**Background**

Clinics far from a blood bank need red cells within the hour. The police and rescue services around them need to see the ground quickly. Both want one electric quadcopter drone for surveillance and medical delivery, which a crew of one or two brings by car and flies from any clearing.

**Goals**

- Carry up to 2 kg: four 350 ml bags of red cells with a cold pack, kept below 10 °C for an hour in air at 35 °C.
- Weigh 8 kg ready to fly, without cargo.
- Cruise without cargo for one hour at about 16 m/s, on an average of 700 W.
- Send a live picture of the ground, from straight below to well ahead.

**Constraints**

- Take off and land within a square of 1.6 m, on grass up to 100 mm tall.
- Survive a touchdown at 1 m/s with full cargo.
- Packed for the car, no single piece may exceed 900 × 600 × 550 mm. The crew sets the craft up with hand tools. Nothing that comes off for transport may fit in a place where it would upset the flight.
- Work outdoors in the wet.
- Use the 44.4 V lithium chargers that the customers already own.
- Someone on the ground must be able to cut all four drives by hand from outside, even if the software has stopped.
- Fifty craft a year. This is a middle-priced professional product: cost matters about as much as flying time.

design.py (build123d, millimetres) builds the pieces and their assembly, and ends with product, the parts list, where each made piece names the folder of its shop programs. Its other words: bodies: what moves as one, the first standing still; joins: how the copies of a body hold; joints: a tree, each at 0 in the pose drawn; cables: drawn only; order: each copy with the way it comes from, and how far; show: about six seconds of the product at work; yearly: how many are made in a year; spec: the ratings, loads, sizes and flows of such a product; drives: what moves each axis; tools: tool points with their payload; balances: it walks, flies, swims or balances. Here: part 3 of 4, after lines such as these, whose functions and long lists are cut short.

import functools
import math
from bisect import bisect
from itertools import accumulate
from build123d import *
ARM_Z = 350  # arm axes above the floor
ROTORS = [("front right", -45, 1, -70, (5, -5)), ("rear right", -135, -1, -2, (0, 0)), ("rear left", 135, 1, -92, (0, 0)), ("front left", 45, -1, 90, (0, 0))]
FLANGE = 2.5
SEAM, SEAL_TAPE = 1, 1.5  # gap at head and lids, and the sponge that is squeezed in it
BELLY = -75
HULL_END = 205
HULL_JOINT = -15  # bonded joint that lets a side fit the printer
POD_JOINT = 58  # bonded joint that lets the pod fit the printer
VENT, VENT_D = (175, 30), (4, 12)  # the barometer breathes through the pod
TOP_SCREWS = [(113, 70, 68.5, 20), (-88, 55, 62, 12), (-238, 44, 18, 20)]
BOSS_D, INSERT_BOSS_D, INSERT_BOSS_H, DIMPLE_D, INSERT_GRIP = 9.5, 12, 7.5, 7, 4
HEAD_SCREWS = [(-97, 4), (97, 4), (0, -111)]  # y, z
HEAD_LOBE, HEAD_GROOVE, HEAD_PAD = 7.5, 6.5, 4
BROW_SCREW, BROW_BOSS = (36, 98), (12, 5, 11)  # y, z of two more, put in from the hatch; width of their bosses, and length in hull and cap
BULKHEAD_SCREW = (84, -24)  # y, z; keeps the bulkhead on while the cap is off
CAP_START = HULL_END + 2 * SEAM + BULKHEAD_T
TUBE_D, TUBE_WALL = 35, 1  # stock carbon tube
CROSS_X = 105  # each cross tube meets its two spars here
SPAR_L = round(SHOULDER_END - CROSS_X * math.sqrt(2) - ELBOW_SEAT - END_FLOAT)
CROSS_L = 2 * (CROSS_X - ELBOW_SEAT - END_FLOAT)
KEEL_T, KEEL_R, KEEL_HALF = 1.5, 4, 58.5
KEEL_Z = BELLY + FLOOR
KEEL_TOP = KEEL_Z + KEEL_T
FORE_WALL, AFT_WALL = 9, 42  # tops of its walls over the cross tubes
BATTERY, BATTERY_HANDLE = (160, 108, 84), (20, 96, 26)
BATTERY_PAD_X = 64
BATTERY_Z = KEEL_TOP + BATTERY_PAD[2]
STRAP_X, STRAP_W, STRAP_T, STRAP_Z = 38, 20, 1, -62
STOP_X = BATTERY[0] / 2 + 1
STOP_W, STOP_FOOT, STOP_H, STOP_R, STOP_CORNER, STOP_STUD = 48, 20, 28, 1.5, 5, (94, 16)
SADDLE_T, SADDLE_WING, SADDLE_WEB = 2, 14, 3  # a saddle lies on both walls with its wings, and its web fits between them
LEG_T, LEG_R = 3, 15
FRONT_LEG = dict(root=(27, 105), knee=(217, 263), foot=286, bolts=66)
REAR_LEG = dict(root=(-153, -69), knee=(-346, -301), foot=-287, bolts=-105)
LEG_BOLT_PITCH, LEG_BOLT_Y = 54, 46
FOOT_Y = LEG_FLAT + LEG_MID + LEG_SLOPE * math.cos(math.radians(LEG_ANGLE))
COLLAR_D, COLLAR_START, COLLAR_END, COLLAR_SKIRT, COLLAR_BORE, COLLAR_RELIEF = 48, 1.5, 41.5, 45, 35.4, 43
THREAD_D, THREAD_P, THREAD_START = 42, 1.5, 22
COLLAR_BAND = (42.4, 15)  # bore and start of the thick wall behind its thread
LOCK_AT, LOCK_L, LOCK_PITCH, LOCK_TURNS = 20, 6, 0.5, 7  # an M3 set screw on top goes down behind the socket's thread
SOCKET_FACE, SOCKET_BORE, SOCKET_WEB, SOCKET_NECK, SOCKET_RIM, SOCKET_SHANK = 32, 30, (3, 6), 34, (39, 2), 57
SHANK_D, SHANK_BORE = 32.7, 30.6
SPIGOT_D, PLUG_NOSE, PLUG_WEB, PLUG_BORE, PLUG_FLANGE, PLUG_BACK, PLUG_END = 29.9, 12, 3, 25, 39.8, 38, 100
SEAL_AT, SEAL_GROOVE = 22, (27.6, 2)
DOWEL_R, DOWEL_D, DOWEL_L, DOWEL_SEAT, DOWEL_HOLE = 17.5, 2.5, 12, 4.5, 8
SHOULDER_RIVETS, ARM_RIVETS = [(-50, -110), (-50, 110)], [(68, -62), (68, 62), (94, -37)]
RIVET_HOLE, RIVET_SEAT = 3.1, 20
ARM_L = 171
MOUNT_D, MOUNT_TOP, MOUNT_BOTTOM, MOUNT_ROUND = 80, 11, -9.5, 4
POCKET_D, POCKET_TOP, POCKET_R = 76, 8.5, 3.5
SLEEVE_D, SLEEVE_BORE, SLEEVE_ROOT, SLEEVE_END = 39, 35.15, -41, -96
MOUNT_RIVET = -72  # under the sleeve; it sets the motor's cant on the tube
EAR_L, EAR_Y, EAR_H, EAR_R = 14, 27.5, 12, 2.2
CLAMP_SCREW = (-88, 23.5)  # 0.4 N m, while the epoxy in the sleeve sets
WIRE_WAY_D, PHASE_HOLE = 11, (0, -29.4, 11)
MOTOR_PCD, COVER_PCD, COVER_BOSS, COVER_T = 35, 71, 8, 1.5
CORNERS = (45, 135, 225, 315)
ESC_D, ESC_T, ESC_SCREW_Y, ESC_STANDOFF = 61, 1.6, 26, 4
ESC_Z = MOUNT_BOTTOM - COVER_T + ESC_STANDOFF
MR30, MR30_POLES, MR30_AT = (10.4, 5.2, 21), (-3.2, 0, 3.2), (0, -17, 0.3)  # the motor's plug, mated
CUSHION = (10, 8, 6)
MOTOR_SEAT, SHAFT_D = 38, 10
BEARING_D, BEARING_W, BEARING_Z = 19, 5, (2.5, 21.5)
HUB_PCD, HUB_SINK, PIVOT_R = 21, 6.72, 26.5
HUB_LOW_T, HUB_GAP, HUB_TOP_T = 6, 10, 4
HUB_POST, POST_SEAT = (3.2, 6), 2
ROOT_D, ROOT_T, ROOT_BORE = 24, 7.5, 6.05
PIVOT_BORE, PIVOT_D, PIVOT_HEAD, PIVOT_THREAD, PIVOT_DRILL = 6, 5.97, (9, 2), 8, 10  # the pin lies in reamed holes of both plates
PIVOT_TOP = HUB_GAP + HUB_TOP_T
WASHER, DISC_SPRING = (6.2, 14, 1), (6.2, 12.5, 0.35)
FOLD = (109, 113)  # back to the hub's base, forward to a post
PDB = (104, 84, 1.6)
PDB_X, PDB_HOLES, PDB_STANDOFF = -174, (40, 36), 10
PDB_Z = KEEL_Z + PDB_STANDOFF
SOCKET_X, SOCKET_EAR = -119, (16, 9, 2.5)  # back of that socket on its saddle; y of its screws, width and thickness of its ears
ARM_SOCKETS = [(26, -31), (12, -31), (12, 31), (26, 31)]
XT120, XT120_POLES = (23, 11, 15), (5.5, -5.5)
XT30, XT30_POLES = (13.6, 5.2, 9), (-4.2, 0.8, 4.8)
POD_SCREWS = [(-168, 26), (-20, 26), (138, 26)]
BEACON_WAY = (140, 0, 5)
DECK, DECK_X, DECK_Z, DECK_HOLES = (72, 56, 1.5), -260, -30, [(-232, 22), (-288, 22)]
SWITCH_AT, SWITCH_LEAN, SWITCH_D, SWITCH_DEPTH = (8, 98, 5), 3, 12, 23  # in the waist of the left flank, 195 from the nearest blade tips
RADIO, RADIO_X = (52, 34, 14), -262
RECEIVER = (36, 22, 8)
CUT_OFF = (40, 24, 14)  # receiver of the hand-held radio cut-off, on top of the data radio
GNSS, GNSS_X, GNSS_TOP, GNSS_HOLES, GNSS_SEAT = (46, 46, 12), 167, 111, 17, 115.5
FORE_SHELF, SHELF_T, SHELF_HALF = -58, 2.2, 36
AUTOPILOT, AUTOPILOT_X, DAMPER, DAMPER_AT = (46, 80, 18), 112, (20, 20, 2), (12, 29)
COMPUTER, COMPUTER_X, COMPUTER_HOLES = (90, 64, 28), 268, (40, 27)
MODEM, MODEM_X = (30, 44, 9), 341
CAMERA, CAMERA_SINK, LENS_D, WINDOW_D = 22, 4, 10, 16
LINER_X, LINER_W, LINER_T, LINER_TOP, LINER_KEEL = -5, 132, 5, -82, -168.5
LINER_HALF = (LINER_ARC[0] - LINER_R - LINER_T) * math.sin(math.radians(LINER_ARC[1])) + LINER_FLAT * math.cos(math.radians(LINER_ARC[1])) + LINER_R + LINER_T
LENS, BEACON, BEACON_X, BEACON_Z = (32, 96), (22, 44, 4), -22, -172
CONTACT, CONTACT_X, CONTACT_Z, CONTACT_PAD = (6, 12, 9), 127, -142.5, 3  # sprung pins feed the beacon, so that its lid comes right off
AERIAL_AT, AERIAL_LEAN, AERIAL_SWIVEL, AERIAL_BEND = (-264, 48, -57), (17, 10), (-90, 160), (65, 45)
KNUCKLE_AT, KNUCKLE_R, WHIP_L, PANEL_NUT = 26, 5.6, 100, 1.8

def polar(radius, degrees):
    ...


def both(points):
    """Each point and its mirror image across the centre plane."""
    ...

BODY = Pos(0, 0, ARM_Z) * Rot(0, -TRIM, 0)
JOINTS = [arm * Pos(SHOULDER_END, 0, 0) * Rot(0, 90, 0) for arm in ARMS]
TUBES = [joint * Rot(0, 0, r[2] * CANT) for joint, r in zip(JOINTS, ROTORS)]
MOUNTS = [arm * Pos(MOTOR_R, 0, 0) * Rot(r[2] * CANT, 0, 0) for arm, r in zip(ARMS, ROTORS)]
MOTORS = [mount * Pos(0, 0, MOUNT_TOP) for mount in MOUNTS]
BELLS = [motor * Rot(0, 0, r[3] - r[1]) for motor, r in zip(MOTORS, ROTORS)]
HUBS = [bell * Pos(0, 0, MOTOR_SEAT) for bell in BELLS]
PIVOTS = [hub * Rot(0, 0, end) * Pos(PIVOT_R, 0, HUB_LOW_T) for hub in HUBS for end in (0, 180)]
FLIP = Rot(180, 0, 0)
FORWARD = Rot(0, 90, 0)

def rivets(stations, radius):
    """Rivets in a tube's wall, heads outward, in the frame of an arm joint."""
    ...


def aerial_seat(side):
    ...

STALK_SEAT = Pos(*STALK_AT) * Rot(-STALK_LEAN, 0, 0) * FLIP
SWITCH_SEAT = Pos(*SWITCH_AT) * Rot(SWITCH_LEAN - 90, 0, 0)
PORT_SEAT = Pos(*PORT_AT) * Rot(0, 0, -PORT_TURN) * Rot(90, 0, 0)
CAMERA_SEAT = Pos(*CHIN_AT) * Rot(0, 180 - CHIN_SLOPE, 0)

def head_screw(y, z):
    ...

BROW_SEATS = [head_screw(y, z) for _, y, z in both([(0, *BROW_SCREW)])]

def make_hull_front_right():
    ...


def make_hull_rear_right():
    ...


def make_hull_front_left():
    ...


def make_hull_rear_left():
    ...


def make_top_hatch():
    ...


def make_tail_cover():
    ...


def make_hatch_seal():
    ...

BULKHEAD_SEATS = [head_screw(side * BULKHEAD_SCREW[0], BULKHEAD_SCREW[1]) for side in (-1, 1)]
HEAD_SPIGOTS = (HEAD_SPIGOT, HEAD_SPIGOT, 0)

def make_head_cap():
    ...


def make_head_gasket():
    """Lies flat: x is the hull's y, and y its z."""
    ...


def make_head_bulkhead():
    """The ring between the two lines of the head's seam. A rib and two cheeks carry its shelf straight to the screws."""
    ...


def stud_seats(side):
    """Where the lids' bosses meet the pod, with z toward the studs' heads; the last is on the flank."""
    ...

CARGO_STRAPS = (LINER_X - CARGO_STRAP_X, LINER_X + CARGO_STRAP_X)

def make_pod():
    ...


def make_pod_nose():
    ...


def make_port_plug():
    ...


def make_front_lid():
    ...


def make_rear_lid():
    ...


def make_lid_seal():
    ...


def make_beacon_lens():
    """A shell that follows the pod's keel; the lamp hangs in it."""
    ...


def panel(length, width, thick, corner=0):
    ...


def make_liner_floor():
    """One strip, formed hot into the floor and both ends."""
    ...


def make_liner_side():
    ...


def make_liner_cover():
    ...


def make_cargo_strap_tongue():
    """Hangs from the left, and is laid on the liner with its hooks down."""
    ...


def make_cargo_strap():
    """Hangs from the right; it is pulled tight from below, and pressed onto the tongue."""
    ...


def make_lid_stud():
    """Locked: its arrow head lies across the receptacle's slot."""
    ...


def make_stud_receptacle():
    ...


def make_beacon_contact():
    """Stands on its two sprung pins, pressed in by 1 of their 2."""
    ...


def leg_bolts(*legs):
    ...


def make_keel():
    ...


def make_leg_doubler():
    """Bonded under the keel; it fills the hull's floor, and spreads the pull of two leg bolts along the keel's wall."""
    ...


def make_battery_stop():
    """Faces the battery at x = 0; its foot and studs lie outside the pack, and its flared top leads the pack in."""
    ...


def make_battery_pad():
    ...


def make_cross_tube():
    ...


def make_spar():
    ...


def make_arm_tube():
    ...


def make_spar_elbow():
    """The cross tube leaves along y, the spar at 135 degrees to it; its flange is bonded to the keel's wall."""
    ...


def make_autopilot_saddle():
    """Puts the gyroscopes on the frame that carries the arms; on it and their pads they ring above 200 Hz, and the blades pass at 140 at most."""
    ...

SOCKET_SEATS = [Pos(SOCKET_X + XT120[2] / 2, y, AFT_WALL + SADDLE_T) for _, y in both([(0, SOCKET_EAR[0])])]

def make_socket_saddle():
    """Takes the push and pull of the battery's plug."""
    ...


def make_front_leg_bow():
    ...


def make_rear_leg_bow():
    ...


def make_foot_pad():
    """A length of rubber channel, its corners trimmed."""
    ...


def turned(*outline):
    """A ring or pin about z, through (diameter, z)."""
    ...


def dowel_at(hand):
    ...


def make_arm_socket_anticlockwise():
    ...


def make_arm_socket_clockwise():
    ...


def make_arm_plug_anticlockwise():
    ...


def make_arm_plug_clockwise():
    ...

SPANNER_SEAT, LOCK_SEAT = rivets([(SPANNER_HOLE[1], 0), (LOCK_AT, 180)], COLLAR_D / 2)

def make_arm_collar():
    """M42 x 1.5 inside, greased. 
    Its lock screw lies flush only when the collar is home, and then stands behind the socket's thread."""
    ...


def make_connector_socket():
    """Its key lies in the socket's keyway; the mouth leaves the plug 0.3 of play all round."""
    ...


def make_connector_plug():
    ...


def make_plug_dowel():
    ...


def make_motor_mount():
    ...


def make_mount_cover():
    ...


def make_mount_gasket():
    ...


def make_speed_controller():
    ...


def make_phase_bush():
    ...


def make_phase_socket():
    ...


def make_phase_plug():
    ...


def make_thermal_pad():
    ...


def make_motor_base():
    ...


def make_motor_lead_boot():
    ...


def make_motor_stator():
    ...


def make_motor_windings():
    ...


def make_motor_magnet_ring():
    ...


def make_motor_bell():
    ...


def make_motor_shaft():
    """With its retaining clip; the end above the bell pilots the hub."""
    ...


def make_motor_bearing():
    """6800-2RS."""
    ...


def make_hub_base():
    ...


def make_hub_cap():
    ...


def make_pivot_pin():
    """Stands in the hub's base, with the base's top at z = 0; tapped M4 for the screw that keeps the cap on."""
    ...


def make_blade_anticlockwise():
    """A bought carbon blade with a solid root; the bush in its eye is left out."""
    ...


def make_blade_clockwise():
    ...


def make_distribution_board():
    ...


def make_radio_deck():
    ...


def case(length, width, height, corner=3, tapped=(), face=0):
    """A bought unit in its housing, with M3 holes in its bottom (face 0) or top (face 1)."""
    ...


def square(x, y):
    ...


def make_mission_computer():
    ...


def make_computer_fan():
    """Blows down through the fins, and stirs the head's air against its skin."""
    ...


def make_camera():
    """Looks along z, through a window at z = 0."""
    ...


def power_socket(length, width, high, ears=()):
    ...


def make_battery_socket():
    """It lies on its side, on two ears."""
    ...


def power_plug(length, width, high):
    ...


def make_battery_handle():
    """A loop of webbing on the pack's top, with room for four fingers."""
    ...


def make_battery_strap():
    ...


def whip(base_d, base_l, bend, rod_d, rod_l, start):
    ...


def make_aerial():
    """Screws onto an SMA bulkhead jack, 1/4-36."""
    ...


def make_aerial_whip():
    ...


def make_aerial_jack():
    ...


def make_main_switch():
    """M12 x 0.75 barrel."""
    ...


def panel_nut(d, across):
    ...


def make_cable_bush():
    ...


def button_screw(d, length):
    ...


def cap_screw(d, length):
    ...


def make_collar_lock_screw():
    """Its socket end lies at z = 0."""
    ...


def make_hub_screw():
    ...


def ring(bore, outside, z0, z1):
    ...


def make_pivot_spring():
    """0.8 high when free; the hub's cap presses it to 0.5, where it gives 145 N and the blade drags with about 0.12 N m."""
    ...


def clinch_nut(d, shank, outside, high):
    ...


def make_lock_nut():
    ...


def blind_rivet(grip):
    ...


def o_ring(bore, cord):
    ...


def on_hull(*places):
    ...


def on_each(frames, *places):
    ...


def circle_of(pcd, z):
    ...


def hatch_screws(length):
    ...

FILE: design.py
def handed(places, hand, each=1):
    """Those of the places that belong to rotors of one hand."""
    return [at for k, at in enumerate(places) if ROTORS[k // each][2] == hand]


LEG_BOLTS = leg_bolts(FRONT_LEG, REAR_LEG)
DOUBLERS = both([(leg["bolts"], LEG_BOLT_Y) for leg in (FRONT_LEG, REAR_LEG)])
STUD_SEATS = [seat for pair in zip(stud_seats(-1), stud_seats(1)) for seat in pair]
ESC_AT = Pos(0, 0, ESC_Z) * Rot(0, 0, 180)  # its supply pads lie far from the wire way
PDB_AT = Pos(PDB_X, 0, PDB_Z)
PDB_TOP = PDB_AT * Pos(0, 0, PDB[2])
SOCKET_AT = Pos(SOCKET_X, 0, AFT_WALL + SADDLE_T + XT120[1] / 2) * FORWARD
AUTOPILOT_AT = Pos(AUTOPILOT_X, 0, FORE_WALL + SADDLE_T + DAMPER[2])
LINER_AT = Pos(LINER_X, 0, 0)
DECK_TOP = DECK_Z + DECK[2]
BLADE_AT = [pivot * Pos(0, 0, WASHER[2] + ROOT_T / 2) * Rot(0, 0, ROTORS[k // 2][4][k % 2]) for k, pivot in enumerate(PIVOTS)]
AT = {
    "cross tube": [Pos(x, -CROSS_L / 2, ARM_Z) * Rot(-90, 0, 0) for x in (CROSS_X, -CROSS_X)],
    "elbow": [Pos(0, 0, ARM_Z) * turn * Pos(CROSS_X, -CROSS_X, 0) for turn in (Rot(0, 0, 0), Rot(0, 180, 0), Rot(0, 0, 180), FLIP)],
    "head gasket": on_hull(*(Plane.YZ.offset(x + (SEAM - SEAL_TAPE) / 2).location for x in (HULL_END, CAP_START - SEAM))),
    "head screw": on_hull(*(head_screw(y, z) * Pos(0, 0, CAP_START + HEAD_PAD) for y, z in HEAD_SCREWS), *on_each(BROW_SEATS, Pos(0, 0, HULL_END - BROW_BOSS[1]) * FLIP)),
    "head insert": on_hull(*(head_screw(y, z) * Pos(0, 0, HULL_END - spigot) for (y, z), spigot in zip(HEAD_SCREWS, HEAD_SPIGOTS)), *on_each(BROW_SEATS, Pos(0, 0, CAP_START) * FLIP)),
    "hull insert": on_hull(*(Pos(x, y, z) for x, y, z, _ in both(TOP_SCREWS)), *(Pos(x, y, DECK_Z) for x, y in both(DECK_HOLES)), *on_each(BULKHEAD_SEATS, Pos(0, 0, HULL_END)), *SOCKET_SEATS),
    "pod screw": on_hull(*(Pos(x, y, BELLY - 3.5) * FLIP for x, y in both(POD_SCREWS))),
    "pod nut": on_hull(*(Pos(x, y, KEEL_TOP) for x, y in both(POD_SCREWS))),
    "leg bolt": on_hull(*(Pos(x, y, BELLY - LEG_T) * FLIP for x, y in LEG_BOLTS)),
    "leg nut": on_hull(*(Pos(x, y, KEEL_TOP) for x, y in LEG_BOLTS)),
    "foot": [Pos(x, y, 0) for x, y in both([(leg["foot"], FOOT_Y) for leg in (FRONT_LEG, REAR_LEG)])],
    "stop": on_hull(*(Rot(0, 0, turn) * Pos(STOP_X, 0, KEEL_TOP) for turn in (180, 0))),
    "stud": on_hull(*(Pos(x, y, KEEL_Z) for x, y in square(*STOP_STUD))),
    "battery pad": on_hull(*(Pos(x, 0, KEEL_TOP) for x in (-BATTERY_PAD_X, BATTERY_PAD_X))),
    "board standoff": on_hull(*(Pos(PDB_X + x, y, KEEL_Z) for x, y in square(*PDB_HOLES))),
    "arm power": on_hull(*(PDB_TOP * Pos(x, y, 0) for x, y in ARM_SOCKETS)),
    "damper": on_hull(*(AUTOPILOT_AT * Pos(x, y, -DAMPER[2]) for x, y in square(*DAMPER_AT))),
    "cargo strap": on_hull(LINER_AT * Rot(0, 0, 180), LINER_AT),
    "liner side": on_hull(*(LINER_AT * Rot(0, 0, turn) * Pos(0, LINER_W / 2, 0) * Rot(90, 0, 0) for turn in (0, 180))),
    "aerial": on_hull(*(aerial_seat(side) * Rot(0, 0, -swivel) for side, swivel in zip((-1, 1), AERIAL_SWIVEL))),
}

if __name__ == "__main__":
    def copies(piece, places):
        return [place * piece for place in places]

    small_screw, insert = button_screw(3, 6), ring(3, 4, -INSERT_GRIP, 0)
    assembly = Compound(children=[
        BODY * make_keel(),  # Keel-1
        BODY * make_hull_front_right(),  # Hull front right-1
        BODY * make_hull_rear_right(),  # Hull rear right-1
        BODY * make_hull_front_left(),  # Hull front left-1
        BODY * make_hull_rear_left(),  # Hull rear left-1
        BODY * make_top_hatch(),  # Top hatch-1
        BODY * make_tail_cover(),  # Tail cover-1
        BODY * make_hatch_seal(),  # Hatch seal-1
        *copies(turned((0, 0), (VENT_D[1], 0), (VENT_D[1], 0.4), (0, 0.4)), on_hull(*(Pos(x, y, KEEL_Z) for x, y in both([VENT])))),  # Vent membrane
        BODY * make_head_bulkhead(),  # Head bulkhead-1
        BODY * make_head_cap(),  # Head cap-1
        *copies(make_head_gasket(), AT["head gasket"]),  # Head gasket
        *copies(cap_screw(4, 16), AT["head screw"]),  # Head screw
        *copies(button_screw(3, 8), on_hull(*on_each(BULKHEAD_SEATS, Pos(0, 0, CAP_START - SEAM)))),  # Bulkhead screw
        *copies(ring(4, 5, -6, 0), AT["head insert"]),  # Head insert
        *copies(insert, AT["hull insert"]),  # Hull insert
        *copies(button_screw(3, 20), on_hull(*hatch_screws(20))),  # Long cover screw
        *copies(button_screw(3, 12), on_hull(*hatch_screws(12))),  # Short cover screw
        BODY * make_pod(),  # Pod-1
        BODY * make_pod_nose(),  # Pod nose-1
        BODY * make_front_lid(),  # Front lid-1
        BODY * make_rear_lid(),  # Rear lid-1
        BODY * make_lid_seal(),  # Lid seal-1
        BODY * make_beacon_lens(),  # Beacon lens-1
        BODY * Pos(BEACON_X, 0, BEACON_Z - BEACON[2]) * panel(*BEACON, 2),  # Beacon-1
        BODY * Pos(CONTACT_X, 0, CONTACT_Z) * make_beacon_contact(),  # Beacon contact-1
        BODY * Pos(CONTACT_X, 0, CONTACT_Z - CONTACT_PAD) * panel(*CONTACT[:2], CONTACT_PAD, 0.5),  # Beacon contact pad-1
        BODY * PORT_SEAT * make_port_plug(),  # Port plug-1
        *copies(make_stud_receptacle(), on_hull(*STUD_SEATS)),  # Stud receptacle
        *copies(make_lid_stud(), on_hull(*STUD_SEATS)),  # Lid stud
        *copies(button_screw(3, 10), AT["pod screw"]),  # Pod screw
        *copies(clinch_nut(3, 4.2, 6.3, 1.5), AT["pod nut"]),  # Pod nut
        BODY * LINER_AT * make_liner_floor(),  # Liner floor-1
        *copies(make_liner_side(), AT["liner side"]),  # Liner side
        BODY * LINER_AT * Pos(0, 0, LINER_TOP - LINER_T) * make_liner_cover(),  # Liner cover-1
        *copies(make_cargo_strap_tongue(), AT["cargo strap"]),  # Cargo strap tongue
        *copies(make_cargo_strap(), AT["cargo strap"]),  # Cargo strap
        BODY * LINER_AT * Pos(LINER_T - LINER_HALF, 0, LINER_TOP - 25) * FORWARD * case(18, 36, 8),  # Temperature logger-1
        BODY * make_front_leg_bow(),  # Front leg bow-1
        BODY * make_rear_leg_bow(),  # Rear leg bow-1
        *copies(make_foot_pad(), AT["foot"]),  # Foot pad
        *copies(button_screw(5, 10), AT["leg bolt"]),  # Leg bolt with thread lock
        *copies(clinch_nut(5, 6.4, 8.7, 2), AT["leg nut"]),  # Leg nut
        *copies(make_leg_doubler(), on_hull(*(Pos(x, y, BELLY) for x, y in DOUBLERS))),  # Leg doubler
        *copies(make_cross_tube(), AT["cross tube"]),  # Cross tube
        *copies(make_spar_elbow(), AT["elbow"]),  # Spar elbow
        BODY * make_autopilot_saddle(),  # Autopilot saddle-1
        BODY * make_socket_saddle(),  # Socket saddle-1
        *copies(make_spar(), on_each(JOINTS, Pos(0, 0, -SPAR_L))),  # Spar
        *copies(make_arm_socket_anticlockwise(), handed(JOINTS, 1)),  # Arm socket anticlockwise
        *copies(make_arm_socket_clockwise(), handed(JOINTS, -1)),  # Arm socket clockwise
        *copies(make_connector_socket(), JOINTS),  # Connector socket
        *copies(blind_rivet(RIVET_SEAT - SHANK_BORE / 2), on_each(JOINTS, *rivets(SHOULDER_RIVETS, RIVET_SEAT))),  # Shoulder rivet
        *copies(make_arm_plug_anticlockwise(), handed(JOINTS, 1)),  # Arm plug anticlockwise
        *copies(make_arm_plug_clockwise(), handed(JOINTS, -1)),  # Arm plug clockwise
        *copies(make_connector_plug(), JOINTS),  # Connector plug
        *copies(o_ring(27, 1.5), on_each(JOINTS, Pos(0, 0, SEAL_AT + SEAL_GROOVE[1] / 2))),  # Plug O-ring
        *copies(make_plug_dowel(), [joint * dowel_at(r[2]) * Pos(0, 0, DOWEL_SEAT - DOWEL_L) for joint, r in zip(JOINTS, ROTORS)]),  # Plug dowel
        *copies(make_arm_collar(), JOINTS),  # Arm collar
        *copies(make_collar_lock_screw(), on_each(JOINTS, LOCK_SEAT)),  # Collar lock screw with nylon patch
        *copies(make_arm_tube(), on_each(TUBES, Pos(0, 0, PLUG_BACK))),  # Arm tube

        *copies(blind_rivet((TUBE_D - SHANK_BORE) / 2), on_each(TUBES, *rivets(ARM_RIVETS, TUBE_D / 2))),  # Arm rivet
        *copies(make_motor_mount(), MOUNTS),  # Motor mount
        *copies(blind_rivet((SLEEVE_D - TUBE_D) / 2 + TUBE_WALL), on_each(MOUNTS, Pos(MOUNT_RIVET, 0, -SLEEVE_D / 2) * FLIP)),  # Mount rivet
        *copies(make_phase_bush(), on_each(MOTORS, Pos(*PHASE_HOLE[:2], 0))),  # Phase bush
        *copies(make_phase_socket(), on_each(MOUNTS, Pos(*MR30_AT))),  # Phase socket
        *copies(make_phase_plug(), on_each(MOUNTS, Pos(*MR30_AT))),  # Phase plug
        *copies(panel(*CUSHION), on_each(MOUNTS, Pos(0, MR30_AT[1] + CUSHION[1] / 2, POCKET_TOP - CUSHION[2]))),  # Socket cushion
        *copies(make_mount_gasket(), on_each(MOUNTS, Pos(0, 0, MOUNT_BOTTOM))),  # Mount gasket
        *copies(cap_screw(3, 12), on_each(MOUNTS, *(Pos(x, y, EAR_H / 2) for x, y in both([CLAMP_SCREW])))),  # Clamp screw with thread lock
        *copies(make_mount_cover(), on_each(MOUNTS, Pos(0, 0, MOUNT_BOTTOM - COVER_T))),  # Mount cover
        *copies(small_screw, on_each(MOUNTS, *(at * FLIP for at in circle_of(COVER_PCD, MOUNT_BOTTOM - COVER_T)))),  # Mount cover screw with thread lock
        *copies(ring(2.5, 4.2, 0, ESC_STANDOFF), on_each(MOUNTS, *(Pos(x, y, MOUNT_BOTTOM - COVER_T) for x, y in both([(0, ESC_SCREW_Y)])))),  # Controller standoff
        *copies(make_thermal_pad(), on_each(MOUNTS, Pos(0, 0, MOUNT_BOTTOM))),  # Thermal pad
        *copies(make_speed_controller(), on_each(MOUNTS, ESC_AT)),  # Speed controller
        *copies(button_screw(2.5, 5), on_each(MOUNTS, *(Pos(x, y, ESC_Z + ESC_T) for x, y in both([(0, ESC_SCREW_Y)])))),  # Controller screw with thread lock
        *copies(button_screw(4, 8), on_each(MOUNTS, *(at * FLIP for at in circle_of(MOTOR_PCD, POCKET_TOP)))),  # Motor screw with thread lock
        *copies(make_motor_base(), MOTORS),  # Motor base
        *copies(make_motor_lead_boot(), MOTORS),  # Motor lead boot
        *copies(make_motor_stator(), MOTORS),  # Motor stator
        *copies(make_motor_windings(), MOTORS),  # Motor windings
        *copies(make_motor_bearing(), on_each(MOTORS, *(Pos(0, 0, z) for z in BEARING_Z))),  # Motor bearing
        *copies(make_motor_shaft(), BELLS),  # Motor shaft
        *copies(make_motor_magnet_ring(), BELLS),  # Motor magnet ring
        *copies(make_motor_bell(), BELLS),  # Motor bell
        *copies(make_hub_base(), HUBS),  # Hub base
        *copies(ring(*HUB_POST, -POST_SEAT, HUB_GAP), on_each(HUBS, *circle_of(HUB_PCD, HUB_LOW_T))),  # Hub post
        *copies(make_hub_cap(), on_each(HUBS, Pos(0, 0, HUB_LOW_T + HUB_GAP))),  # Hub cap
        *copies(make_hub_screw(), on_each(HUBS, *circle_of(HUB_PCD, HUB_LOW_T + HUB_GAP + HUB_TOP_T))),  # Hub screw with thread lock
        *copies(make_pivot_pin(), PIVOTS),  # Pivot pin
        *copies(button_screw(4, 6), on_each(PIVOTS, Pos(0, 0, PIVOT_TOP))),  # Pivot screw with thread lock
        *copies(ring(*WASHER[:2], 0, WASHER[2]), on_each(PIVOTS, Pos(0, 0, 0), Pos(0, 0, WASHER[2] + ROOT_T))),  # Pivot washer
        *copies(make_pivot_spring(), on_each(PIVOTS, Pos(0, 0, 2 * WASHER[2] + ROOT_T))),  # Pivot spring
        *copies(make_blade_anticlockwise(), handed(BLADE_AT, 1, 2)),  # Propeller blade anticlockwise
        *copies(make_blade_clockwise(), handed(BLADE_AT, -1, 2)),  # Propeller blade clockwise
        BODY * Pos(0, 0, BATTERY_Z) * case(*BATTERY, 4),  # Battery-1
        BODY * Pos(0, 0, BATTERY_Z + BATTERY[2]) * make_battery_handle(),  # Battery handle-1
        *copies(make_battery_pad(), AT["battery pad"]),  # Battery pad
        *copies(make_battery_strap(), on_hull(Pos(-STRAP_X, 0, 0), Pos(STRAP_X, 0, 0))),  # Battery strap
        *copies(make_battery_stop(), AT["stop"]),  # Battery stop
        *copies(turned((0, 0), (3, 0), (3, 7.6), (2.3, 8), (0, 8)), AT["stud"]),  # Stop stud
        *copies(make_lock_nut(), on_each(AT["stud"], Pos(0, 0, 2 * KEEL_T))),  # Stop nut
        BODY * PDB_AT * make_distribution_board(),  # Distribution board-1
        *copies(ring(3, 4.2, 0, PDB_STANDOFF), AT["board standoff"]),  # Board standoff
        *copies(small_screw, on_each(AT["board standoff"], Pos(0, 0, PDB_STANDOFF + PDB[2]))),  # Board screw
        BODY * SOCKET_AT * make_battery_socket(),  # Battery socket-1
        *copies(small_screw, on_hull(*on_each(SOCKET_SEATS, Pos(0, 0, SOCKET_EAR[2])))),  # Socket screw
        BODY * SOCKET_AT * power_plug(*XT120),  # Battery plug-1
        *copies(power_socket(*XT30), AT["arm power"]),  # Arm power socket
        *copies(power_plug(*XT30), AT["arm power"]),  # Arm power plug
        BODY * Pos(0, 0, DECK_Z) * make_radio_deck(),  # Radio deck-1
        *copies(small_screw, on_hull(*(Pos(x, y, DECK_TOP) for x, y in both(DECK_HOLES)))),  # Deck screw
        BODY * Pos(RADIO_X, 0, DECK_TOP) * case(*RADIO),  # Data radio-1
        BODY * Pos(RADIO_X, 0, DECK_Z) * FLIP * case(*RECEIVER),  # Control receiver-1
        BODY * Pos(RADIO_X, 0, DECK_TOP + RADIO[2]) * case(*CUT_OFF),  # Cut-off receiver-1
        BODY * SWITCH_SEAT * make_main_switch(),  # Main switch-1
        BODY * SWITCH_SEAT * Pos(0, 0, -FLANGE - PANEL_NUT) * panel_nut(SWITCH_D, 14),  # Switch nut-1
        BODY * Pos(*BEACON_WAY[:2], KEEL_TOP) * make_cable_bush(),  # Cable bush-1
        *copies(make_aerial_jack(), AT["aerial"]),  # Aerial jack
        *copies(panel_nut(6.35, 8), AT["aerial"]),  # Jack nut
        *copies(make_aerial(), AT["aerial"]),  # Aerial
        *copies(make_aerial_whip(), [seat * Pos(0, 0, KNUCKLE_AT) * Rot(0, bend, 0) for seat, bend in zip(AT["aerial"], AERIAL_BEND)]),  # Aerial whip
        BODY * STALK_SEAT * Rot(0, 0, -70) * whip(4, 30, 18, 2.6, 22, start=-6),  # Stalk aerial-1
        BODY * Pos(GNSS_X, 0, GNSS_TOP - GNSS[2]) * case(*GNSS, 4, square(GNSS_HOLES, GNSS_HOLES), 1),  # Satellite receiver-1
        *copies(button_screw(3, 10), on_hull(*(Pos(GNSS_X + x, y, GNSS_SEAT) for x, y in square(GNSS_HOLES, GNSS_HOLES)))),  # Crown screw
        *copies(panel(*DAMPER, 1), AT["damper"]),  # Autopilot damper
        BODY * AUTOPILOT_AT * case(*AUTOPILOT),  # Flight controller-1
        BODY * Pos(COMPUTER_X, 0, FORE_SHELF) * make_mission_computer(),  # Mission computer-1
        BODY * Pos(COMPUTER_X, 0, FORE_SHELF + COMPUTER[2]) * make_computer_fan(),  # Computer fan-1
        *copies(small_screw, on_hull(*(Pos(COMPUTER_X + x, y, FORE_SHELF - SHELF_T) * FLIP for x, y in square(*COMPUTER_HOLES)))),  # Computer screw
        BODY * Pos(MODEM_X, 0, FORE_SHELF) * case(*MODEM),  # Cellular modem-1
        BODY * CAMERA_SEAT * make_camera(),  # Camera-1
        BODY * CAMERA_SEAT * turned((0, -1.3), (WINDOW_D, -1.3), (WINDOW_D, -0.3), (0, -0.3)),  # Camera window-1
    ])


# ================================================================ product
def point(frame, *xyz):
    return [round(v, 3) for v in (frame * Pos(*xyz)).position]


def way(frame, *xyz):
    return [round(v, 6) for v in ((frame * Pos(*xyz)).position - frame.position).normalized()]


def every(piece, count, first=0):
    return [f"{piece}-{first + n + 1}" for n in range(count)]


def of(piece, k, count=1):
    """The copies that belong to the k-th arm, rotor or blade."""
    return every(piece, count, k * count)


def of_hand(piece, k, each=1):
    """The k-th copy of a piece that is made in two hands, so many to a rotor."""
    rotor = k // each
    return f"{piece} {'anticlockwise' if ROTORS[rotor][2] > 0 else 'clockwise'}-{rotor // 2 * each + k % each + 1}"


def blade_name(k):
    return of_hand("Propeller blade", k, 2)


def put(names, frame, xyz, travel):
    return {"put": [names] if isinstance(names, str) else names, "from": way(frame, *xyz), "travel": travel}


def slide(name, frame, *moves):
    return {"put": [name], "path": [[round(v, 3) for v in (frame * Pos(*move)).position - frame.position] for move in moves]}


def thread(d, pitch, start, end, male=False):
    return {"male": male, "d": d, "pitch": pitch, "from": list(start), "to": list(end)}


def made(name, material, finish, **more):
    return {name: {"folder": name.lower().replace(" ", "_"), "material": material, "finish": finish, **more}}


def bought(name, what, finish, material=None, grams=None, **more):
    return {name: {"bought": what, "finish": finish, **({"material": material, "grams": grams} if material else {}), **more}}


ABOVE, BELOW, AHEAD, AFT, LEFT, RIGHT = (0, 0, 1), (0, 0, -1), (1, 0, 0), (-1, 0, 0), (0, 1, 0), (0, -1, 0)
HANDS = ("anticlockwise", "clockwise")
WHITE, BLACK, STEEL, CARBON = "white paint", "black anodised", "stainless steel", "#3c3c3d plastic"
TUBE_GRAMS = 0.17  # a millimetre
MOTOR = "brushless outrunner motor 7210, 110 KV, 44 V, 1000 W peak, 36 slots, 42 poles"
CONNECTOR = "keyed round connector 16 mm, floating crimp contacts, 2 x 30 A and 2 signal poles"
PACK = "lithium-ion battery pack 12S, semi-solid cells, 44.4 V 16 Ah, 710 Wh, 100 A, 160 A for 10 s, with protection board, fuse, thermistor and lifting loop"
COMPUTER_UNIT = "mission computer with heat sink and 40 mm fan, 12 V 10 W"
QUARTER_TURN = "captive quarter-turn fastener 4 mm, grip 13, with bond-in receptacle"
LOCK = "Collar lock screw with nylon patch"
AERIAL = "hinged whip antenna 2.4 GHz, SMA"
PIECES = {}
for entry in [
    *(made(name, "PA12", WHITE) for name in ("Hull front right", "Hull rear right", "Hull front left", "Hull rear left", "Top hatch", "Tail cover", "Head bulkhead", "Head cap",
                                             "Pod", "Pod nose", "Front lid", "Rear lid")),
    made("Keel", "aluminium 6061-T6", "aluminium"),
    made("Leg doubler", "aluminium 6061-T6", "aluminium"),
    made("Battery stop", "aluminium 5052-H32", "aluminium"),
    made("Radio deck", "aluminium 5052-H32", "aluminium"),
    made("Mount cover", "aluminium 5052-H32", BLACK),
    made("Front leg bow", "aluminium 7075-T6", "#2e2b2c paint"),
    made("Rear leg bow", "aluminium 7075-T6", "#2e2b2c paint"),
    *(made(name, "foam", "black rubber") for name in ("Head gasket", "Mount gasket")),
    made("Battery pad", "foam", "black foam"),
    *(made(name, "foam", "grey foam") for name in ("Liner floor", "Liner side", "Liner cover")),
    made("Beacon lens", "resin", "#c8453f plastic"),
    *(made(name, "PA12", "dark grey plastic") for name in ("Spar elbow", "Autopilot saddle", "Socket saddle")),
    *(made(f"Arm socket {hand}", "aluminium 6061-T6", BLACK, threads=[thread(THREAD_D, THREAD_P, (0, 0, SOCKET_FACE), (0, 0, THREAD_START), True)]) for hand in HANDS),
    *(made(f"Arm plug {hand}", "aluminium 6061-T6", BLACK) for hand in HANDS),
    made("Arm collar", "aluminium 6061-T6", BLACK, threads=[thread(THREAD_D, THREAD_P, (0, 0, THREAD_START), (0, 0, SOCKET_FACE)),
                                                             thread(3, LOCK_PITCH, (-COLLAR_D / 2, 0, LOCK_AT), (-COLLAR_BAND[0] / 2, 0, LOCK_AT))]),
    made("Motor mount", "aluminium 6061-T6", BLACK),
    made("Hub base", "aluminium 7075-T6", BLACK),
    made("Hub cap", "aluminium 7075-T6", BLACK),
    made("Pivot pin", "stainless steel 303", STEEL, threads=[thread(4, 0.7, (0, 0, PIVOT_TOP), (0, 0, PIVOT_TOP - PIVOT_THREAD))]),
    made("Speed controller", "FR4", "green"),
    made("Distribution board", "FR4", "green"),
    *(bought(f"Propeller blade {hand}", f"carbon folding propeller blade 24 inch, {hand}, bushed for a 6 mm pin, from a balanced pair, 6000 rpm", CARBON, "carbon fibre laminate", 28)
      for hand in HANDS),
    # the tubes are glass-faced where they meet aluminium; the arm tubes are sprayed with the hull
    *(bought(name, f"roll-wrapped carbon tube 35 x 33, plies at 0 and 45 degrees, {length:g} long", finish, "carbon fibre laminate", round(TUBE_GRAMS * length))
      for name, length, finish in (("Cross tube", CROSS_L, CARBON), ("Spar", SPAR_L, CARBON), ("Arm tube", ARM_L, WHITE))),
    bought("Foot pad", "EPDM edge channel 6 x 10 for 3 mm sheet, 28 long", "#353233 rubber", "rubber EPDM", 1.2),
    bought("Hatch seal", "soft EPDM sponge sealing tape 3 mm, self-adhesive", "black rubber", "foam EPDM", 6),
    bought("Lid seal", "EPDM sponge sealing tape 1.5 mm, self-adhesive, narrow", "black rubber", "foam EPDM", 5),
    bought("Vent membrane", "self-adhesive ePTFE membrane vent, 12 mm", "white plastic", "ptfe", 0.05),
    bought("Port plug", "blind grommet for a 20 mm hole, domed", "black rubber", "rubber EPDM", 3),
    *(bought(name, f"{face} strap 20 x 180 with a slotted head", "black fabric", "webbing", 3, flexible=True) for name, face in (("Cargo strap", "loop"), ("Cargo strap tongue", "hook"))),
    bought("Lid stud", QUARTER_TURN, STEEL, "stainless steel 303", 1.9),
    bought("Stud receptacle", QUARTER_TURN, "brass", "brass", 1.7),
    bought("Phase bush", "slit rubber grommet for an 11 mm hole, three bores that grip 2.5 mm leads", "black rubber", "rubber EPDM", 0.4),
    bought("Phase socket", "MR30 connector, female, 3 poles, 30 A", "yellow plastic", "PA6", 1.2),
    bought("Phase plug", "MR30 connector, male, 3 poles, 30 A", "yellow plastic", "PA6", 1.2),
    bought("Socket cushion", "double-sided foam pad 10 x 8 x 6", "grey foam", "polyurethane foam", 0.1),
    # screws that stay in take thread lock; those of hatch and head have a nylon patch
    bought("Head screw", "ISO4762 M4x16", STEEL),
    bought(LOCK, "ISO4026 M3x6", "black stainless steel"),
    bought("Head insert", "INSERT M4x6", "brass"),
    bought("Hull insert", "INSERT M3x4", "brass"),
    bought("Long cover screw", "ISO7380 M3x20", "black stainless steel"),
    bought("Short cover screw", "ISO7380 M3x12", "black stainless steel"),
    bought("Bulkhead screw", "ISO7380 M3x8", STEEL),
    bought("Pod screw", "ISO7380 M3x10", STEEL),
    bought("Crown screw", "ISO7380 M3x10", "black stainless steel"),
    *(bought(name, "ISO7380 M3x6", STEEL) for name in ("Mount cover screw with thread lock", "Board screw", "Socket screw", "Deck screw", "Computer screw")),
    bought("Controller screw with thread lock", "ISO7380 M2.5x5", STEEL),
    bought("Clamp screw with thread lock", "ISO4762 M3x12", "black stainless steel"),
    bought("Motor screw with thread lock", "button head sealing screw M4 x 8, O-ring under the head", STEEL, "stainless steel A2-70", 1.2, threads=[thread(4, 0.7, (0, 0, 0), (0, 0, -8), True)]),
    bought("Hub screw with thread lock", "ISO10642 M3x25", "black stainless steel"),
    bought("Leg bolt with thread lock", "ISO7380 M5x10", STEEL),
    bought("Leg nut", "CLINCH M5", STEEL),
    bought("Pod nut", "CLINCH M3", STEEL),
    bought("Stop stud", "STUD M3x8", STEEL),
    bought("Stop nut", "ISO10511 M3", STEEL),
    bought("Board standoff", "STANDOFF M3x10", STEEL),
    bought("Controller standoff", "STANDOFF M2.5x4", STEEL),
    bought("Plug O-ring", "ORING 27x1.5", "black rubber"),
    bought("Plug dowel", "ISO2338 2.5x12", STEEL),
    bought("Pivot spring", "disc spring DIN 2093 C, 12.5 x 6.2 x 0.35, stainless, FREE 0.8, 145 N at 0.5", STEEL, "stainless spring steel 301", 0.25, flexible=True),
    bought("Pivot washer", "thrust washer 6.2 x 14 x 1, glass-filled ptfe", "black plastic", "ptfe", 0.27),
    bought("Pivot screw with thread lock", "ISO7380 M4x6", "black stainless steel"),
    bought("Hub post", "aluminium round spacer M3 x 12, plain, outside 6", BLACK, "aluminium", 0.65),
    bought("Shoulder rivet", "closed-end blind rivet 3 x 8, dome, stainless, grip 3.5 to 5", WHITE, "stainless steel 304", 0.6, set=True),
    *(bought(name, "closed-end blind rivet 3 x 6, dome, stainless, grip 1.5 to 3.5", finish, "stainless steel 304", 0.5, set=True)
      for name, finish in (("Arm rivet", STEEL), ("Mount rivet", "black stainless steel"))),
    bought("Connector socket", CONNECTOR + ", female", "black plastic", "PA6-GF30", 7),
    bought("Connector plug", CONNECTOR + ", male", "black plastic", "PA6-GF30", 8),
    bought("Thermal pad", "self-adhesive soft thermal pad 44 x 38 x 3, 3 W/mK", "light blue rubber", "silicone", 11),
    bought("Motor base", MOTOR, "polished aluminium", "aluminium 7075", 42, threads=[thread(4, 0.7, (*polar(MOTOR_PCD / 2, a), 0), (*polar(MOTOR_PCD / 2, a), 6)) for a in CORNERS]),
    bought("Motor lead boot", MOTOR, "black rubber", "rubber", 1),
    bought("Motor stator", MOTOR, "dark grey steel", "electrical steel", 82),
    bought("Motor windings", MOTOR, "copper", "copper", 52),
    bought("Motor bearing", MOTOR, "steel", "bearing steel", 5),
    bought("Motor shaft", MOTOR, "steel", "stainless steel 420", 14),
    bought("Motor magnet ring", MOTOR, "black paint", "steel and neodymium magnets", 52),
    bought("Motor bell", MOTOR, "polished aluminium", "aluminium 7075", 37,
           threads=[thread(3, 0.5, (*polar(HUB_PCD / 2, a), MOTOR_SEAT), (*polar(HUB_PCD / 2, a), MOTOR_SEAT - 7)) for a in CORNERS]),
    bought("Battery", PACK, "dark blue plastic", "lithium cells", 2600),
    bought("Battery handle", PACK, "black fabric", "webbing", 4),
    bought("Battery strap", "hook-and-loop battery strap 20 x 450", "black fabric", "webbing", 7, flexible=True),
    bought("Battery socket", "XT120 connector, male, with mounting ears, 60 A, 120 A peak", "yellow plastic", "PA6", 10),
    bought("Battery plug", "XT120 connector, female, 60 A, 120 A peak", "yellow plastic", "PA6", 11),
    bought("Arm power socket", "XT30 2+2 connector, female, 30 A and 2 signal poles", "yellow plastic", "PA6", 1),
    bought("Arm power plug", "XT30 2+2 connector, male, 30 A and 2 signal poles", "yellow plastic", "PA6", 1),
    bought("Flight controller", "flight controller with three inertial sensors, compass and barometer, two supply inputs, 5 V 3 W", "orange plastic", "PC-ABS", 65),
    bought("Autopilot damper", "firm double-sided foam pad 20 x 20 x 2", "grey foam", "polyurethane foam", 0.4),
    bought("Computer fan", COMPUTER_UNIT, "black plastic", "PBT-GF30", 14),
    bought("Mission computer", COMPUTER_UNIT, BLACK, "aluminium", 130, threads=[thread(3, 0.5, (x, y, 0), (x, y, 6)) for x, y in square(*COMPUTER_HOLES)]),
    bought("Cellular modem", "4G/5G modem with built-in antenna, USB 5 V 3 W", "black plastic", "PC-ABS", 20),
    bought("Camera", "camera module 4K, 100 degree lens, electronic stabilisation, USB 5 V 1.5 W", "black plastic", "PC-ABS", 22),
    bought("Camera window", "coated glass window 16 x 1", "clear", "glass", 0.5),
    bought("Satellite receiver", "GNSS receiver with patch antenna and compass, 5 V 0.5 W", "black plastic", "PC-ABS", 32,
           threads=[thread(3, 0.5, (x, y, GNSS[2]), (x, y, GNSS[2] - 6)) for x, y in square(GNSS_HOLES, GNSS_HOLES)]),
    bought("Data radio", "data link radio 2.4 GHz, two SMA ports, 5 V 5 W", "dark grey paint", "aluminium", 40),
    bought("Control receiver", "remote control receiver 868 MHz, 5 V 0.5 W", "black plastic", "PC-ABS", 7),
    bought("Cut-off receiver", "radio remote switch 433 MHz, rolling code, latching relay output, 12 to 72 V, built-in aerial, with hand-held transmitter", "black plastic", "ABS", 15),
    bought("Main switch", "panel push button 12 mm, latching, flush, 2 A, sealed", STEEL, "stainless steel 304", 5.8, threads=[thread(SWITCH_D, 0.75, (0, 0, 0), (0, 0, -12), True)]),
    bought("Cable bush", "rubber grommet for a 5 mm hole and a 2 mm cable", "black rubber", "rubber EPDM", 0.2),
    bought("Switch nut", "panel nut M12 x 0.75", "nickel", "brass", 0.9, threads=[thread(SWITCH_D, 0.75, (0, 0, 0), (0, 0, PANEL_NUT))]),
    bought("Aerial", AERIAL, "black plastic", "TPU", 5, threads=[thread(6.35, 0.706, (0, 0, PANEL_NUT), (0, 0, 9))]),
    bought("Aerial whip", AERIAL, "black plastic", "TPU", 5),
    bought("Jack nut", "panel nut 1/4-36 for an SMA jack", "gold", "brass", 0.3, threads=[thread(6.35, 0.706, (0, 0, 0), (0, 0, PANEL_NUT))]),
    bought("Aerial jack", "SMA bulkhead jack", "gold", "brass", 3, threads=[thread(6.35, 0.706, (0, 0, 8), (0, 0, -FLANGE), True)]),
    bought("Stalk aerial", "sleeved wire antenna 868 MHz", "black plastic", "PVC", 2),
    bought("Beacon", "LED anti-collision strobe module, potted, 12 V 1 W", "white plastic", "PC", 5),
    bought("Beacon contact", "sealed spring-pin connector, 2 poles, 1 A, stroke 2", "black plastic", "PBT-GF30", 1),
    bought("Beacon contact pad", "target for a spring-pin connector, 2 gold pads, 1 A", "black plastic", "PBT-GF30", 0.5),
    bought("Temperature logger", "temperature logger with its own cell", "white plastic", "ABS", 8),
]:
    PIECES.update(entry)

HULLS = ["Hull front right-1", "Hull rear right-1", "Hull rear left-1", "Hull front left-1"]
MOTOR_FIXED = lambda k: [*of("Motor base", k), *of("Motor lead boot", k), *of("Motor stator", k), *of("Motor windings", k), *of("Motor bearing", k, 2)]
MOTOR_TURNING = lambda k: [*of("Motor shaft", k), *of("Motor magnet ring", k), *of("Motor bell", k)]
hull_at = lambda x, y: HULLS[(0, 1, 3, 2)[(x < HULL_JOINT) + 2 * (y > 0)]]
pod_at = lambda x: "Pod nose-1" if x > POD_JOINT else "Pod-1"

BODIES, JOINT_LIST, DRIVES = {"airframe": ["Keel-1"]}, [], []
JOINS = [
    *([HULLS[k], HULLS[(k + 1) % 4], "glue"] for k in range(4)),
    *([name, "Keel-1", "glue"] for name in every("Cross tube", 2) + every("Battery pad", 2) + ["Cable bush-1"]),
    *([name, "Keel-1", "press"] for name in every("Leg nut", 8) + every("Pod nut", 6) + every("Stop stud", 4) + every("Board standoff", 4)),
    *([name, "Keel-1", "glue"] for name in every("Leg doubler", 4)),
    ["Autopilot saddle-1", "Cross tube-1", "glue"], ["Socket saddle-1", "Cross tube-2", "glue"],
    *([name, hull_at(*at), "glue"] for name, at in zip(every("Leg doubler", 4) + every("Vent membrane", 2), DOUBLERS + both([VENT]))),
    # the knurled inserts are melted in, not pressed cold
    *([name, hull_at(*at[:2]), "press"] for name, at in zip(every("Hull insert", 12), both([*TOP_SCREWS, *DECK_HOLES, (HULL_END, BULKHEAD_SCREW[0])]))),
    *([name, pod_at(seat.position.X), "glue"] for name, seat in zip(every("Stud receptacle", 8), STUD_SEATS)),
    *([name, holder, "press"] for name, holder in zip(every("Head insert", 5), (HULLS[0], HULLS[3], "Pod nose-1", "Head cap-1", "Head cap-1"))),
    *([name, "Socket saddle-1", "press"] for name in every("Hull insert", 2, 12)),
    *([name, "Front leg bow-1" if n < 2 else "Rear leg bow-1", "glue"] for n, name in enumerate(every("Foot pad", 4))),
    # seals, vents and thermal pads stick by the adhesive that they are sold with
    ["Pod-1", "Pod nose-1", "glue"], ["Top hatch-1", "Tail cover-1", "glue"], ["Hatch seal-1", HULLS[1], "glue"], ["Port plug-1", "Pod-1", "press"],
    ["Lid seal-1", "Pod-1", "glue"], ["Beacon-1", "Front lid-1", "glue"], ["Beacon lens-1", "Front lid-1", "glue"],
    ["Beacon contact-1", "Pod nose-1", "glue"], ["Beacon contact pad-1", "Front lid-1", "glue"],
    *([wall, "Liner floor-1", "glue"] for wall in every("Liner side", 2)),
    ["Temperature logger-1", "Liner floor-1", "glue"], ["Liner cover-1", "Liner side-1", "rests"], ["Liner cover-1", "Liner side-2", "rests"],
    ["Battery handle-1", "Battery-1", "glue"],  # bonded under the pack's wrap by its maker
    # the straps close on their own hooks and loops
    *([strap, holder, "tie"] for strap in every("Battery strap", 2) for holder in ("Keel-1", "Battery-1")),
    *([*pair, "tie"] for strap, tongue, x in zip(every("Cargo strap", 2), every("Cargo strap tongue", 2), CARGO_STRAPS)
      for pair in ((strap, pod_at(x)), (tongue, pod_at(x)), (tongue, "Liner floor-1"), (strap, tongue))),
    *([name, "Distribution board-1", "solder"] for name in every("Arm power socket", 4)),
    ["Battery plug-1", "Battery socket-1", "press"],  # this and the arms' plugs hold by their contacts and pull out by hand
    # radios, modem and camera sit on foam tape, which peels off for a change
    ["Data radio-1", "Radio deck-1", "glue"], ["Control receiver-1", "Radio deck-1", "glue"], ["Cut-off receiver-1", "Data radio-1", "glue"], ["Stalk aerial-1", HULLS[1], "glue"],
    *([pad, holder, "glue"] for pad in every("Autopilot damper", 4) for holder in ("Autopilot saddle-1", "Flight controller-1")),
    ["Cellular modem-1", "Head bulkhead-1", "glue"], ["Camera-1", "Head cap-1", "glue"], ["Camera window-1", "Head cap-1", "glue"],
]
for k, (name, _, hand, _, sets) in enumerate(ROTORS):
    one = lambda piece: of(piece, k)[0]
    socket, plug = of_hand("Arm socket", k), of_hand("Arm plug", k)
    # the connectors and the phase bush are bedded in sealant, and push out for a repair; the epoxy in the mount's sleeve also seals it
    JOINS += [[one("Spar elbow"), "Cross tube-1" if k in (0, 3) else "Cross tube-2", "glue"], [one("Spar"), one("Spar elbow"), "glue"], [one("Spar"), HULLS[k], "glue"],
              [socket, one("Spar"), "glue"], [one("Connector socket"), socket, "glue"], [one("Connector plug"), plug, "glue"],
              [plug, one("Arm tube"), "glue"], [one("Plug dowel"), plug, "glue"], [one("Motor mount"), one("Arm tube"), "clamp"], [one("Motor mount"), one("Arm tube"), "glue"],
              *([standoff, one("Mount cover"), "press"] for standoff in of("Controller standoff", k, 2)), [one("Arm power plug"), one("Arm power socket"), "press"],
              [one("Phase plug"), one("Phase socket"), "press"], *([one("Socket cushion"), one(holder), "glue"] for holder in ("Phase socket", "Motor mount")),
              [one("Thermal pad"), one("Mount cover"), "glue"], [one("Mount gasket"), one("Mount cover"), "glue"], [one("Phase bush"), one("Motor mount"), "glue"],
              [one("Spar elbow"), "Keel-1", "glue"], *([pin, one("Hub base"), "glue"] for pin in of("Pivot pin", k, 2))]
    BODIES[f"{name} rotor"] = [*MOTOR_TURNING(k), one("Hub base"), one("Hub cap"), *of("Hub post", k, 4), *of("Hub screw with thread lock", k, 4),
                               *of("Pivot pin", k, 2), *of("Pivot screw with thread lock", k, 2), *of("Pivot washer", k, 4), *of("Pivot spring", k, 2)]
    BODIES[f"{name} collar"] = [one("Arm collar")]
    BODIES[f"{name} collar lock"] = [one(LOCK)]
    JOINT_LIST += [{"name": f"{name} rotor", "type": "hinge", "on": "airframe", "moves": f"{name} rotor", "at": point(HUBS[k], 0, 0, 0), "axis": way(HUBS[k], *ABOVE)},
                   {"name": f"{name} collar", "type": "screw", "on": "airframe", "moves": f"{name} collar", "at": point(JOINTS[k], 0, 0, SOCKET_FACE), "axis": way(JOINTS[k], *ABOVE),
                    "pitch": THREAD_P, "range": [0, 360 * (SOCKET_FACE - THREAD_START) / THREAD_P], "comes_out": True, "holds_by": [one(LOCK), socket], "after": {f"{name} collar lock": 360 * LOCK_TURNS}},
                   {"name": f"{name} collar lock", "type": "screw", "on": f"{name} collar", "moves": f"{name} collar lock", "at": point(JOINTS[k] * LOCK_SEAT, 0, 0, 0),
                    "axis": way(JOINTS[k] * LOCK_SEAT, *ABOVE), "pitch": LOCK_PITCH, "range": [0, 360 * LOCK_L / LOCK_PITCH], "comes_out": True}]
    DRIVES.append({"joint": f"{name} rotor", "by": [one("Motor stator"), one("Motor magnet ring")], "rated": 1.2, "peak": 2.5, "speed": 4200 * 6})
    for b, set_by in enumerate(sets):
        n, blade = 2 * k + b, f"{name} blade {b + 1}"
        BODIES[blade] = [blade_name(n)]
        JOINT_LIST.append({"name": blade, "type": "hinge", "on": f"{name} rotor", "moves": blade, "at": point(BLADE_AT[n], 0, 0, 0), "axis": way(PIVOTS[n], *ABOVE),
                           "range": [-FOLD[hand < 0] - set_by, FOLD[hand > 0] - set_by], "holds_by": [of("Pivot washer", n, 2)[1], blade_name(n)]})


def arm_steps(k):
    """The controller comes with its leads on, staked at their pads. Those of the supply are drawn through the open tube, and their crimped contacts click into the connector, which goes in last.
    The phase plug is mated with the cover held beside the pocket, and its leads are laid in a turn as the cover goes up. Plug and mount are bonded, and then drilled for their rivets, in one jig."""
    joint, mount, name = JOINTS[k], MOUNTS[k], ROTORS[k][0]
    return [
        {"group": f"{name} controller", "steps": [{"put": of("Mount cover", k)}, put(of("Controller standoff", k, 2), mount, BELOW, 10), put(of("Mount gasket", k), mount, ABOVE, 10),
                                                  put(of("Thermal pad", k), mount, ABOVE, 10), put(of("Speed controller", k), mount, ABOVE, 10),
                                                  put(of("Controller screw with thread lock", k, 2), mount, ABOVE, 20)]},
        {"group": f"{name} arm", "steps": [{"put": [of_hand("Arm plug", k)]}, put(of("Plug dowel", k), joint, BELOW, 30), put(of("Plug O-ring", k), joint, BELOW, 30),
                                           put(of("Arm tube", k), joint, ABOVE, 65), put(of("Arm collar", k), joint, ABOVE, 215),
                                           *(put(rivet, TUBES[k] * place, ABOVE, 12) for rivet, place in zip(of("Arm rivet", k, 3), rivets(ARM_RIVETS, 0))),
                                           put(of("Motor mount", k), joint, ABOVE, 55), put(of("Mount rivet", k), mount, BELOW, 12), put(of("Clamp screw with thread lock", k, 2), mount, ABOVE, 30),
                                           put(of("Phase bush", k), mount, ABOVE, 10), put(MOTOR_FIXED(k) + MOTOR_TURNING(k), mount, ABOVE, 20),
                                           put(of("Motor screw with thread lock", k, 4), mount, BELOW, 30), put(of("Socket cushion", k), mount, BELOW, 25),
                                           put(of("Phase socket", k), mount, BELOW, 25), slide(of("Phase plug", k)[0], mount, (0, 9, 0), (0, 0, -25)),
                                           put(f"@{name} controller", mount, BELOW, 40), put(of("Mount cover screw with thread lock", k, 4), mount, BELOW, 12),
                                           put(of("Connector plug", k), joint, BELOW, 20)]},
        put(f"@{name} arm", joint, ABOVE, 40), put(of(LOCK, k), joint * LOCK_SEAT, ABOVE, 10),
    ]


def propeller_steps(k):
    """Each propeller is stacked on its two pins and balanced aside, then screwed to its motor."""
    hub, washers, name = HUBS[k], of("Pivot washer", k, 4), f"{ROTORS[k][0]} propeller"
    stack = (of("Hub post", k, 4), washers[::2], [blade_name(2 * k), blade_name(2 * k + 1)], washers[1::2], of("Pivot spring", k, 2), of("Hub cap", k), of("Pivot screw with thread lock", k, 2))
    return [{"group": name, "steps": [{"put": of("Hub base", k)}, put(of("Pivot pin", k, 2), hub, BELOW, 22), *(put(names, hub, ABOVE, 30) for names in stack)]},
            put(f"@{name}", hub, ABOVE, 10), put(of("Hub screw with thread lock", k, 4), hub, ABOVE, 30)]


def stud_step(name, seat):
    return {**put(name, BODY * seat, ABOVE, 30), "turn": {"at": point(BODY * seat, 0, 0, 0), "axis": way(BODY * seat, *ABOVE), "angle": 90}}


def spar_steps(k):
    """The socket's rim stops the spar at the shoulder's tip, and a jig on the dowel's hole clocks it. When the epoxy has set, spar and socket are drilled through the shoulder's holes."""
    joint, name = JOINTS[k], f"{ROTORS[k][0]} spar"
    return [{"group": name, "steps": [{"put": of("Spar", k)}, put(of_hand("Arm socket", k), joint, ABOVE, 60)]}, put(f"@{name}", joint, ABOVE, 150),
            *(put(rivet, joint * place, ABOVE, 15) for rivet, place in zip(of("Shoulder rivet", k, 2), rivets(SHOULDER_RIVETS, 0))), put(of("Connector socket", k), joint, ABOVE, 45)]


ORDER = [
    {"put": ["Keel-1"]},
    put(every("Leg nut", 8) + every("Pod nut", 6), BODY, ABOVE, 20),
    put(every("Stop stud", 4) + every("Board standoff", 4), BODY, BELOW, 15),
    put(every("Battery stop", 2), BODY, ABOVE, 120), put(every("Stop nut", 4), BODY, ABOVE, 120), put(every("Battery pad", 2), BODY, ABOVE, 120),
    put(every("Cross tube", 2), BODY, RIGHT, 160), put(every("Spar elbow", 2), BODY, RIGHT, 45), put(every("Spar elbow", 2, 2), BODY, LEFT, 45),
    put(["Autopilot saddle-1", "Socket saddle-1"], BODY, ABOVE, 25), put(every("Hull insert", 2, 12), BODY, ABOVE, 10),
    put(HULLS[0], BODY, RIGHT, 160), slide(HULLS[1], BODY, (-4, 0, 0), (-12, -12, 0), (0, -150, 0)),
    put(HULLS[3], BODY, LEFT, 160), slide(HULLS[2], BODY, (-4, 0, 0), (-12, 12, 0), (0, 150, 0)),
    put(every("Leg doubler", 4), BODY, BELOW, 10),  # bolted while the epoxy sets, so that they locate the hull
    *(step for k in range(4) for step in spar_steps(k)),
    put(every("Hull insert", 10), BODY, ABOVE, 130), put(every("Hull insert", 2, 10) + every("Head insert", 2), BODY, AHEAD, 15),
    *(slide(name, BODY, (0, 0, 20), (50, 0, 0)) for name in every("Vent membrane", 2)),
    put(["Front leg bow-1", "Rear leg bow-1"], BODY, BELOW, 20), put(every("Leg bolt with thread lock", 8), BODY, BELOW, 15), put(every("Foot pad", 4), Pos(), BELOW, 10),
    slide("Cable bush-1", BODY, (0, 0, 20), (80, 0, 0)),
    put("Main switch-1", BODY * SWITCH_SEAT, ABOVE, 28), slide("Switch nut-1", BODY * SWITCH_SEAT, (0, 0, -22), (0, -20, 0), (0, 0, -35), (0, -100, 0)),
    {"group": "power board", "steps": [{"put": ["Distribution board-1"]}, put(every("Arm power socket", 4), BODY, ABOVE, 10)]},
    put("@power board", BODY, ABOVE, 150), put(every("Board screw", 4), BODY, ABOVE, 150), put(every("Arm power plug", 4), BODY, ABOVE, 130),
    put("Battery socket-1", BODY, ABOVE, 40), put(every("Socket screw", 2), BODY, ABOVE, 40),
    *(slide(name, BODY, (0, 0, 10), (-20, 0, 0), (0, 0, 100)) for name in [*every("Autopilot damper", 4), "Flight controller-1"]),
    *(step for n, seat in enumerate(AT["aerial"]) for step in ({"put": of("Aerial jack", n), "path": [[16 * v for v in way(seat, *BELOW)], [15 * v for v in way(BODY, 0, 1 - 2 * n, 0)], [110 * v for v in way(BODY, *ABOVE)]]},
                                                               put(of("Jack nut", n), seat, ABOVE, 12), put(of("Aerial", n) + of("Aerial whip", n), seat, ABOVE, 15))),
    put("Stalk aerial-1", BODY * STALK_SEAT, ABOVE, 15),
    {"group": "radios", "steps": [{"put": ["Radio deck-1"]}, put("Data radio-1", BODY, ABOVE, 10), put("Control receiver-1", BODY, BELOW, 10), put("Cut-off receiver-1", BODY, ABOVE, 10)]},
    put("@radios", BODY, ABOVE, 120), put(every("Deck screw", 4), BODY, ABOVE, 100),
    slide("Satellite receiver-1", BODY, (0, 0, -40), (70, 0, 0)), put(every("Crown screw", 4), BODY, ABOVE, 15),
    {"group": "pod", "steps": [{"put": ["Pod-1"]}, put("Pod nose-1", BODY, AHEAD, 10), put(every("Stud receptacle", 6), BODY, BELOW, 15), put("Stud receptacle-7", BODY, RIGHT, 20),
                               put("Stud receptacle-8", BODY, LEFT, 20), put("Head insert-3", BODY, AHEAD, 15), put("Beacon contact-1", BODY, BELOW, 15),
                               put("Port plug-1", BODY * PORT_SEAT, ABOVE, 10), put("Lid seal-1", BODY, BELOW, 45),
                               {"put": every("Cargo strap tongue", 2), "in_place": "threaded"}, {"put": every("Cargo strap", 2), "in_place": "threaded"}]},
    put("@pod", BODY, BELOW, 70), put(every("Pod screw", 6), BODY, BELOW, 70),
    {"group": "avionics", "steps": [{"put": ["Head bulkhead-1"]}, put(["Mission computer-1", "Computer fan-1"], BODY, ABOVE, 40), put("Cellular modem-1", BODY, ABOVE, 20),
                                    put(every("Computer screw", 4), BODY, BELOW, 40)]},
    put("Head gasket-1", BODY, AHEAD, 10), put("@avionics", BODY, AHEAD, 70), put(every("Bulkhead screw", 2), BODY, AHEAD, 15), put("Head gasket-2", BODY, AHEAD, 220),
    {"group": "head", "steps": [{"put": ["Head cap-1"]}, put(every("Head insert", 2, 3), BODY, AFT, 15), put("Camera window-1", BODY * CAMERA_SEAT, ABOVE, 10),
                                {"put": ["Camera-1"], "path": [[14 * v for v in way(BODY * CAMERA_SEAT, *BELOW)], [-200 * v for v in way(BODY, *AHEAD)]]}]},
    put("@head", BODY, AHEAD, 220), put(every("Head screw", 3), BODY, AHEAD, 110), put(every("Head screw", 2, 3), BODY, AFT, 90),
    *(step for k in range(4) for step in arm_steps(k)),
    *(step for k in range(4) for step in propeller_steps(k)),
    put(["Battery-1", "Battery handle-1"], BODY, ABOVE, 180), {"put": every("Battery strap", 2), "in_place": "threaded"}, slide("Battery plug-1", BODY, (15, 0, 0), (0, 0, 50)),

    put("Hatch seal-1", BODY, ABOVE, 130), {"group": "hatch", "steps": [{"put": ["Tail cover-1"]}, put("Top hatch-1", BODY, AHEAD, 10)]},
    put("@hatch", BODY, ABOVE, 80), put(every("Long cover screw", 4) + every("Short cover screw", 2), BODY, ABOVE, 30),
    {"group": "liner", "steps": [{"put": ["Liner floor-1"]}, put("Liner side-1", BODY, LEFT, 10), put("Liner side-2", BODY, RIGHT, 10),
                                 put("Temperature logger-1", BODY, ABOVE, 40), put("Liner cover-1", BODY, ABOVE, 10)]},
    put("@liner", BODY, BELOW, 65),  # between the open straps, which are then closed under it
    {"group": "front lid", "steps": [{"put": ["Front lid-1"]}, put("Beacon contact pad-1", BODY, ABOVE, 15), put("Beacon-1", BODY, BELOW, 15), put("Beacon lens-1", BODY, BELOW, 15)]},
    put("Rear lid-1", BODY, BELOW, 40), put("@front lid", BODY, BELOW, 40), *map(stud_step, every("Lid stud", 8), STUD_SEATS),
]


def cable(d, colour, corners, radii=None):
    """Straight runs from corner to corner, joined by even bends."""
    ways = [(b - a).normalized() for a, b in zip(corners, corners[1:])]
    through = [(corners[0], ways[0])]
    for corner, u, v, radius in zip(corners[1:], ways, ways[1:], radii or [CABLE_BEND * d] * len(corners)):
        half = math.radians(u.get_angle(v)) / 2
        reach = radius * math.tan(half)
        crest = corner + (v - u).normalized() * reach * math.tan(half / 2)
        through += [(corner - u * reach, u), (crest, (u + v).normalized()), (corner + v * reach, v)]
    through.append((corners[-1], ways[-1]))
    return {"d": d, "finish": f"{colour} rubber", "through": [["airframe", [round(v, 2) for v in at], [round(v, 4) for v in along]] for at, along in through]}
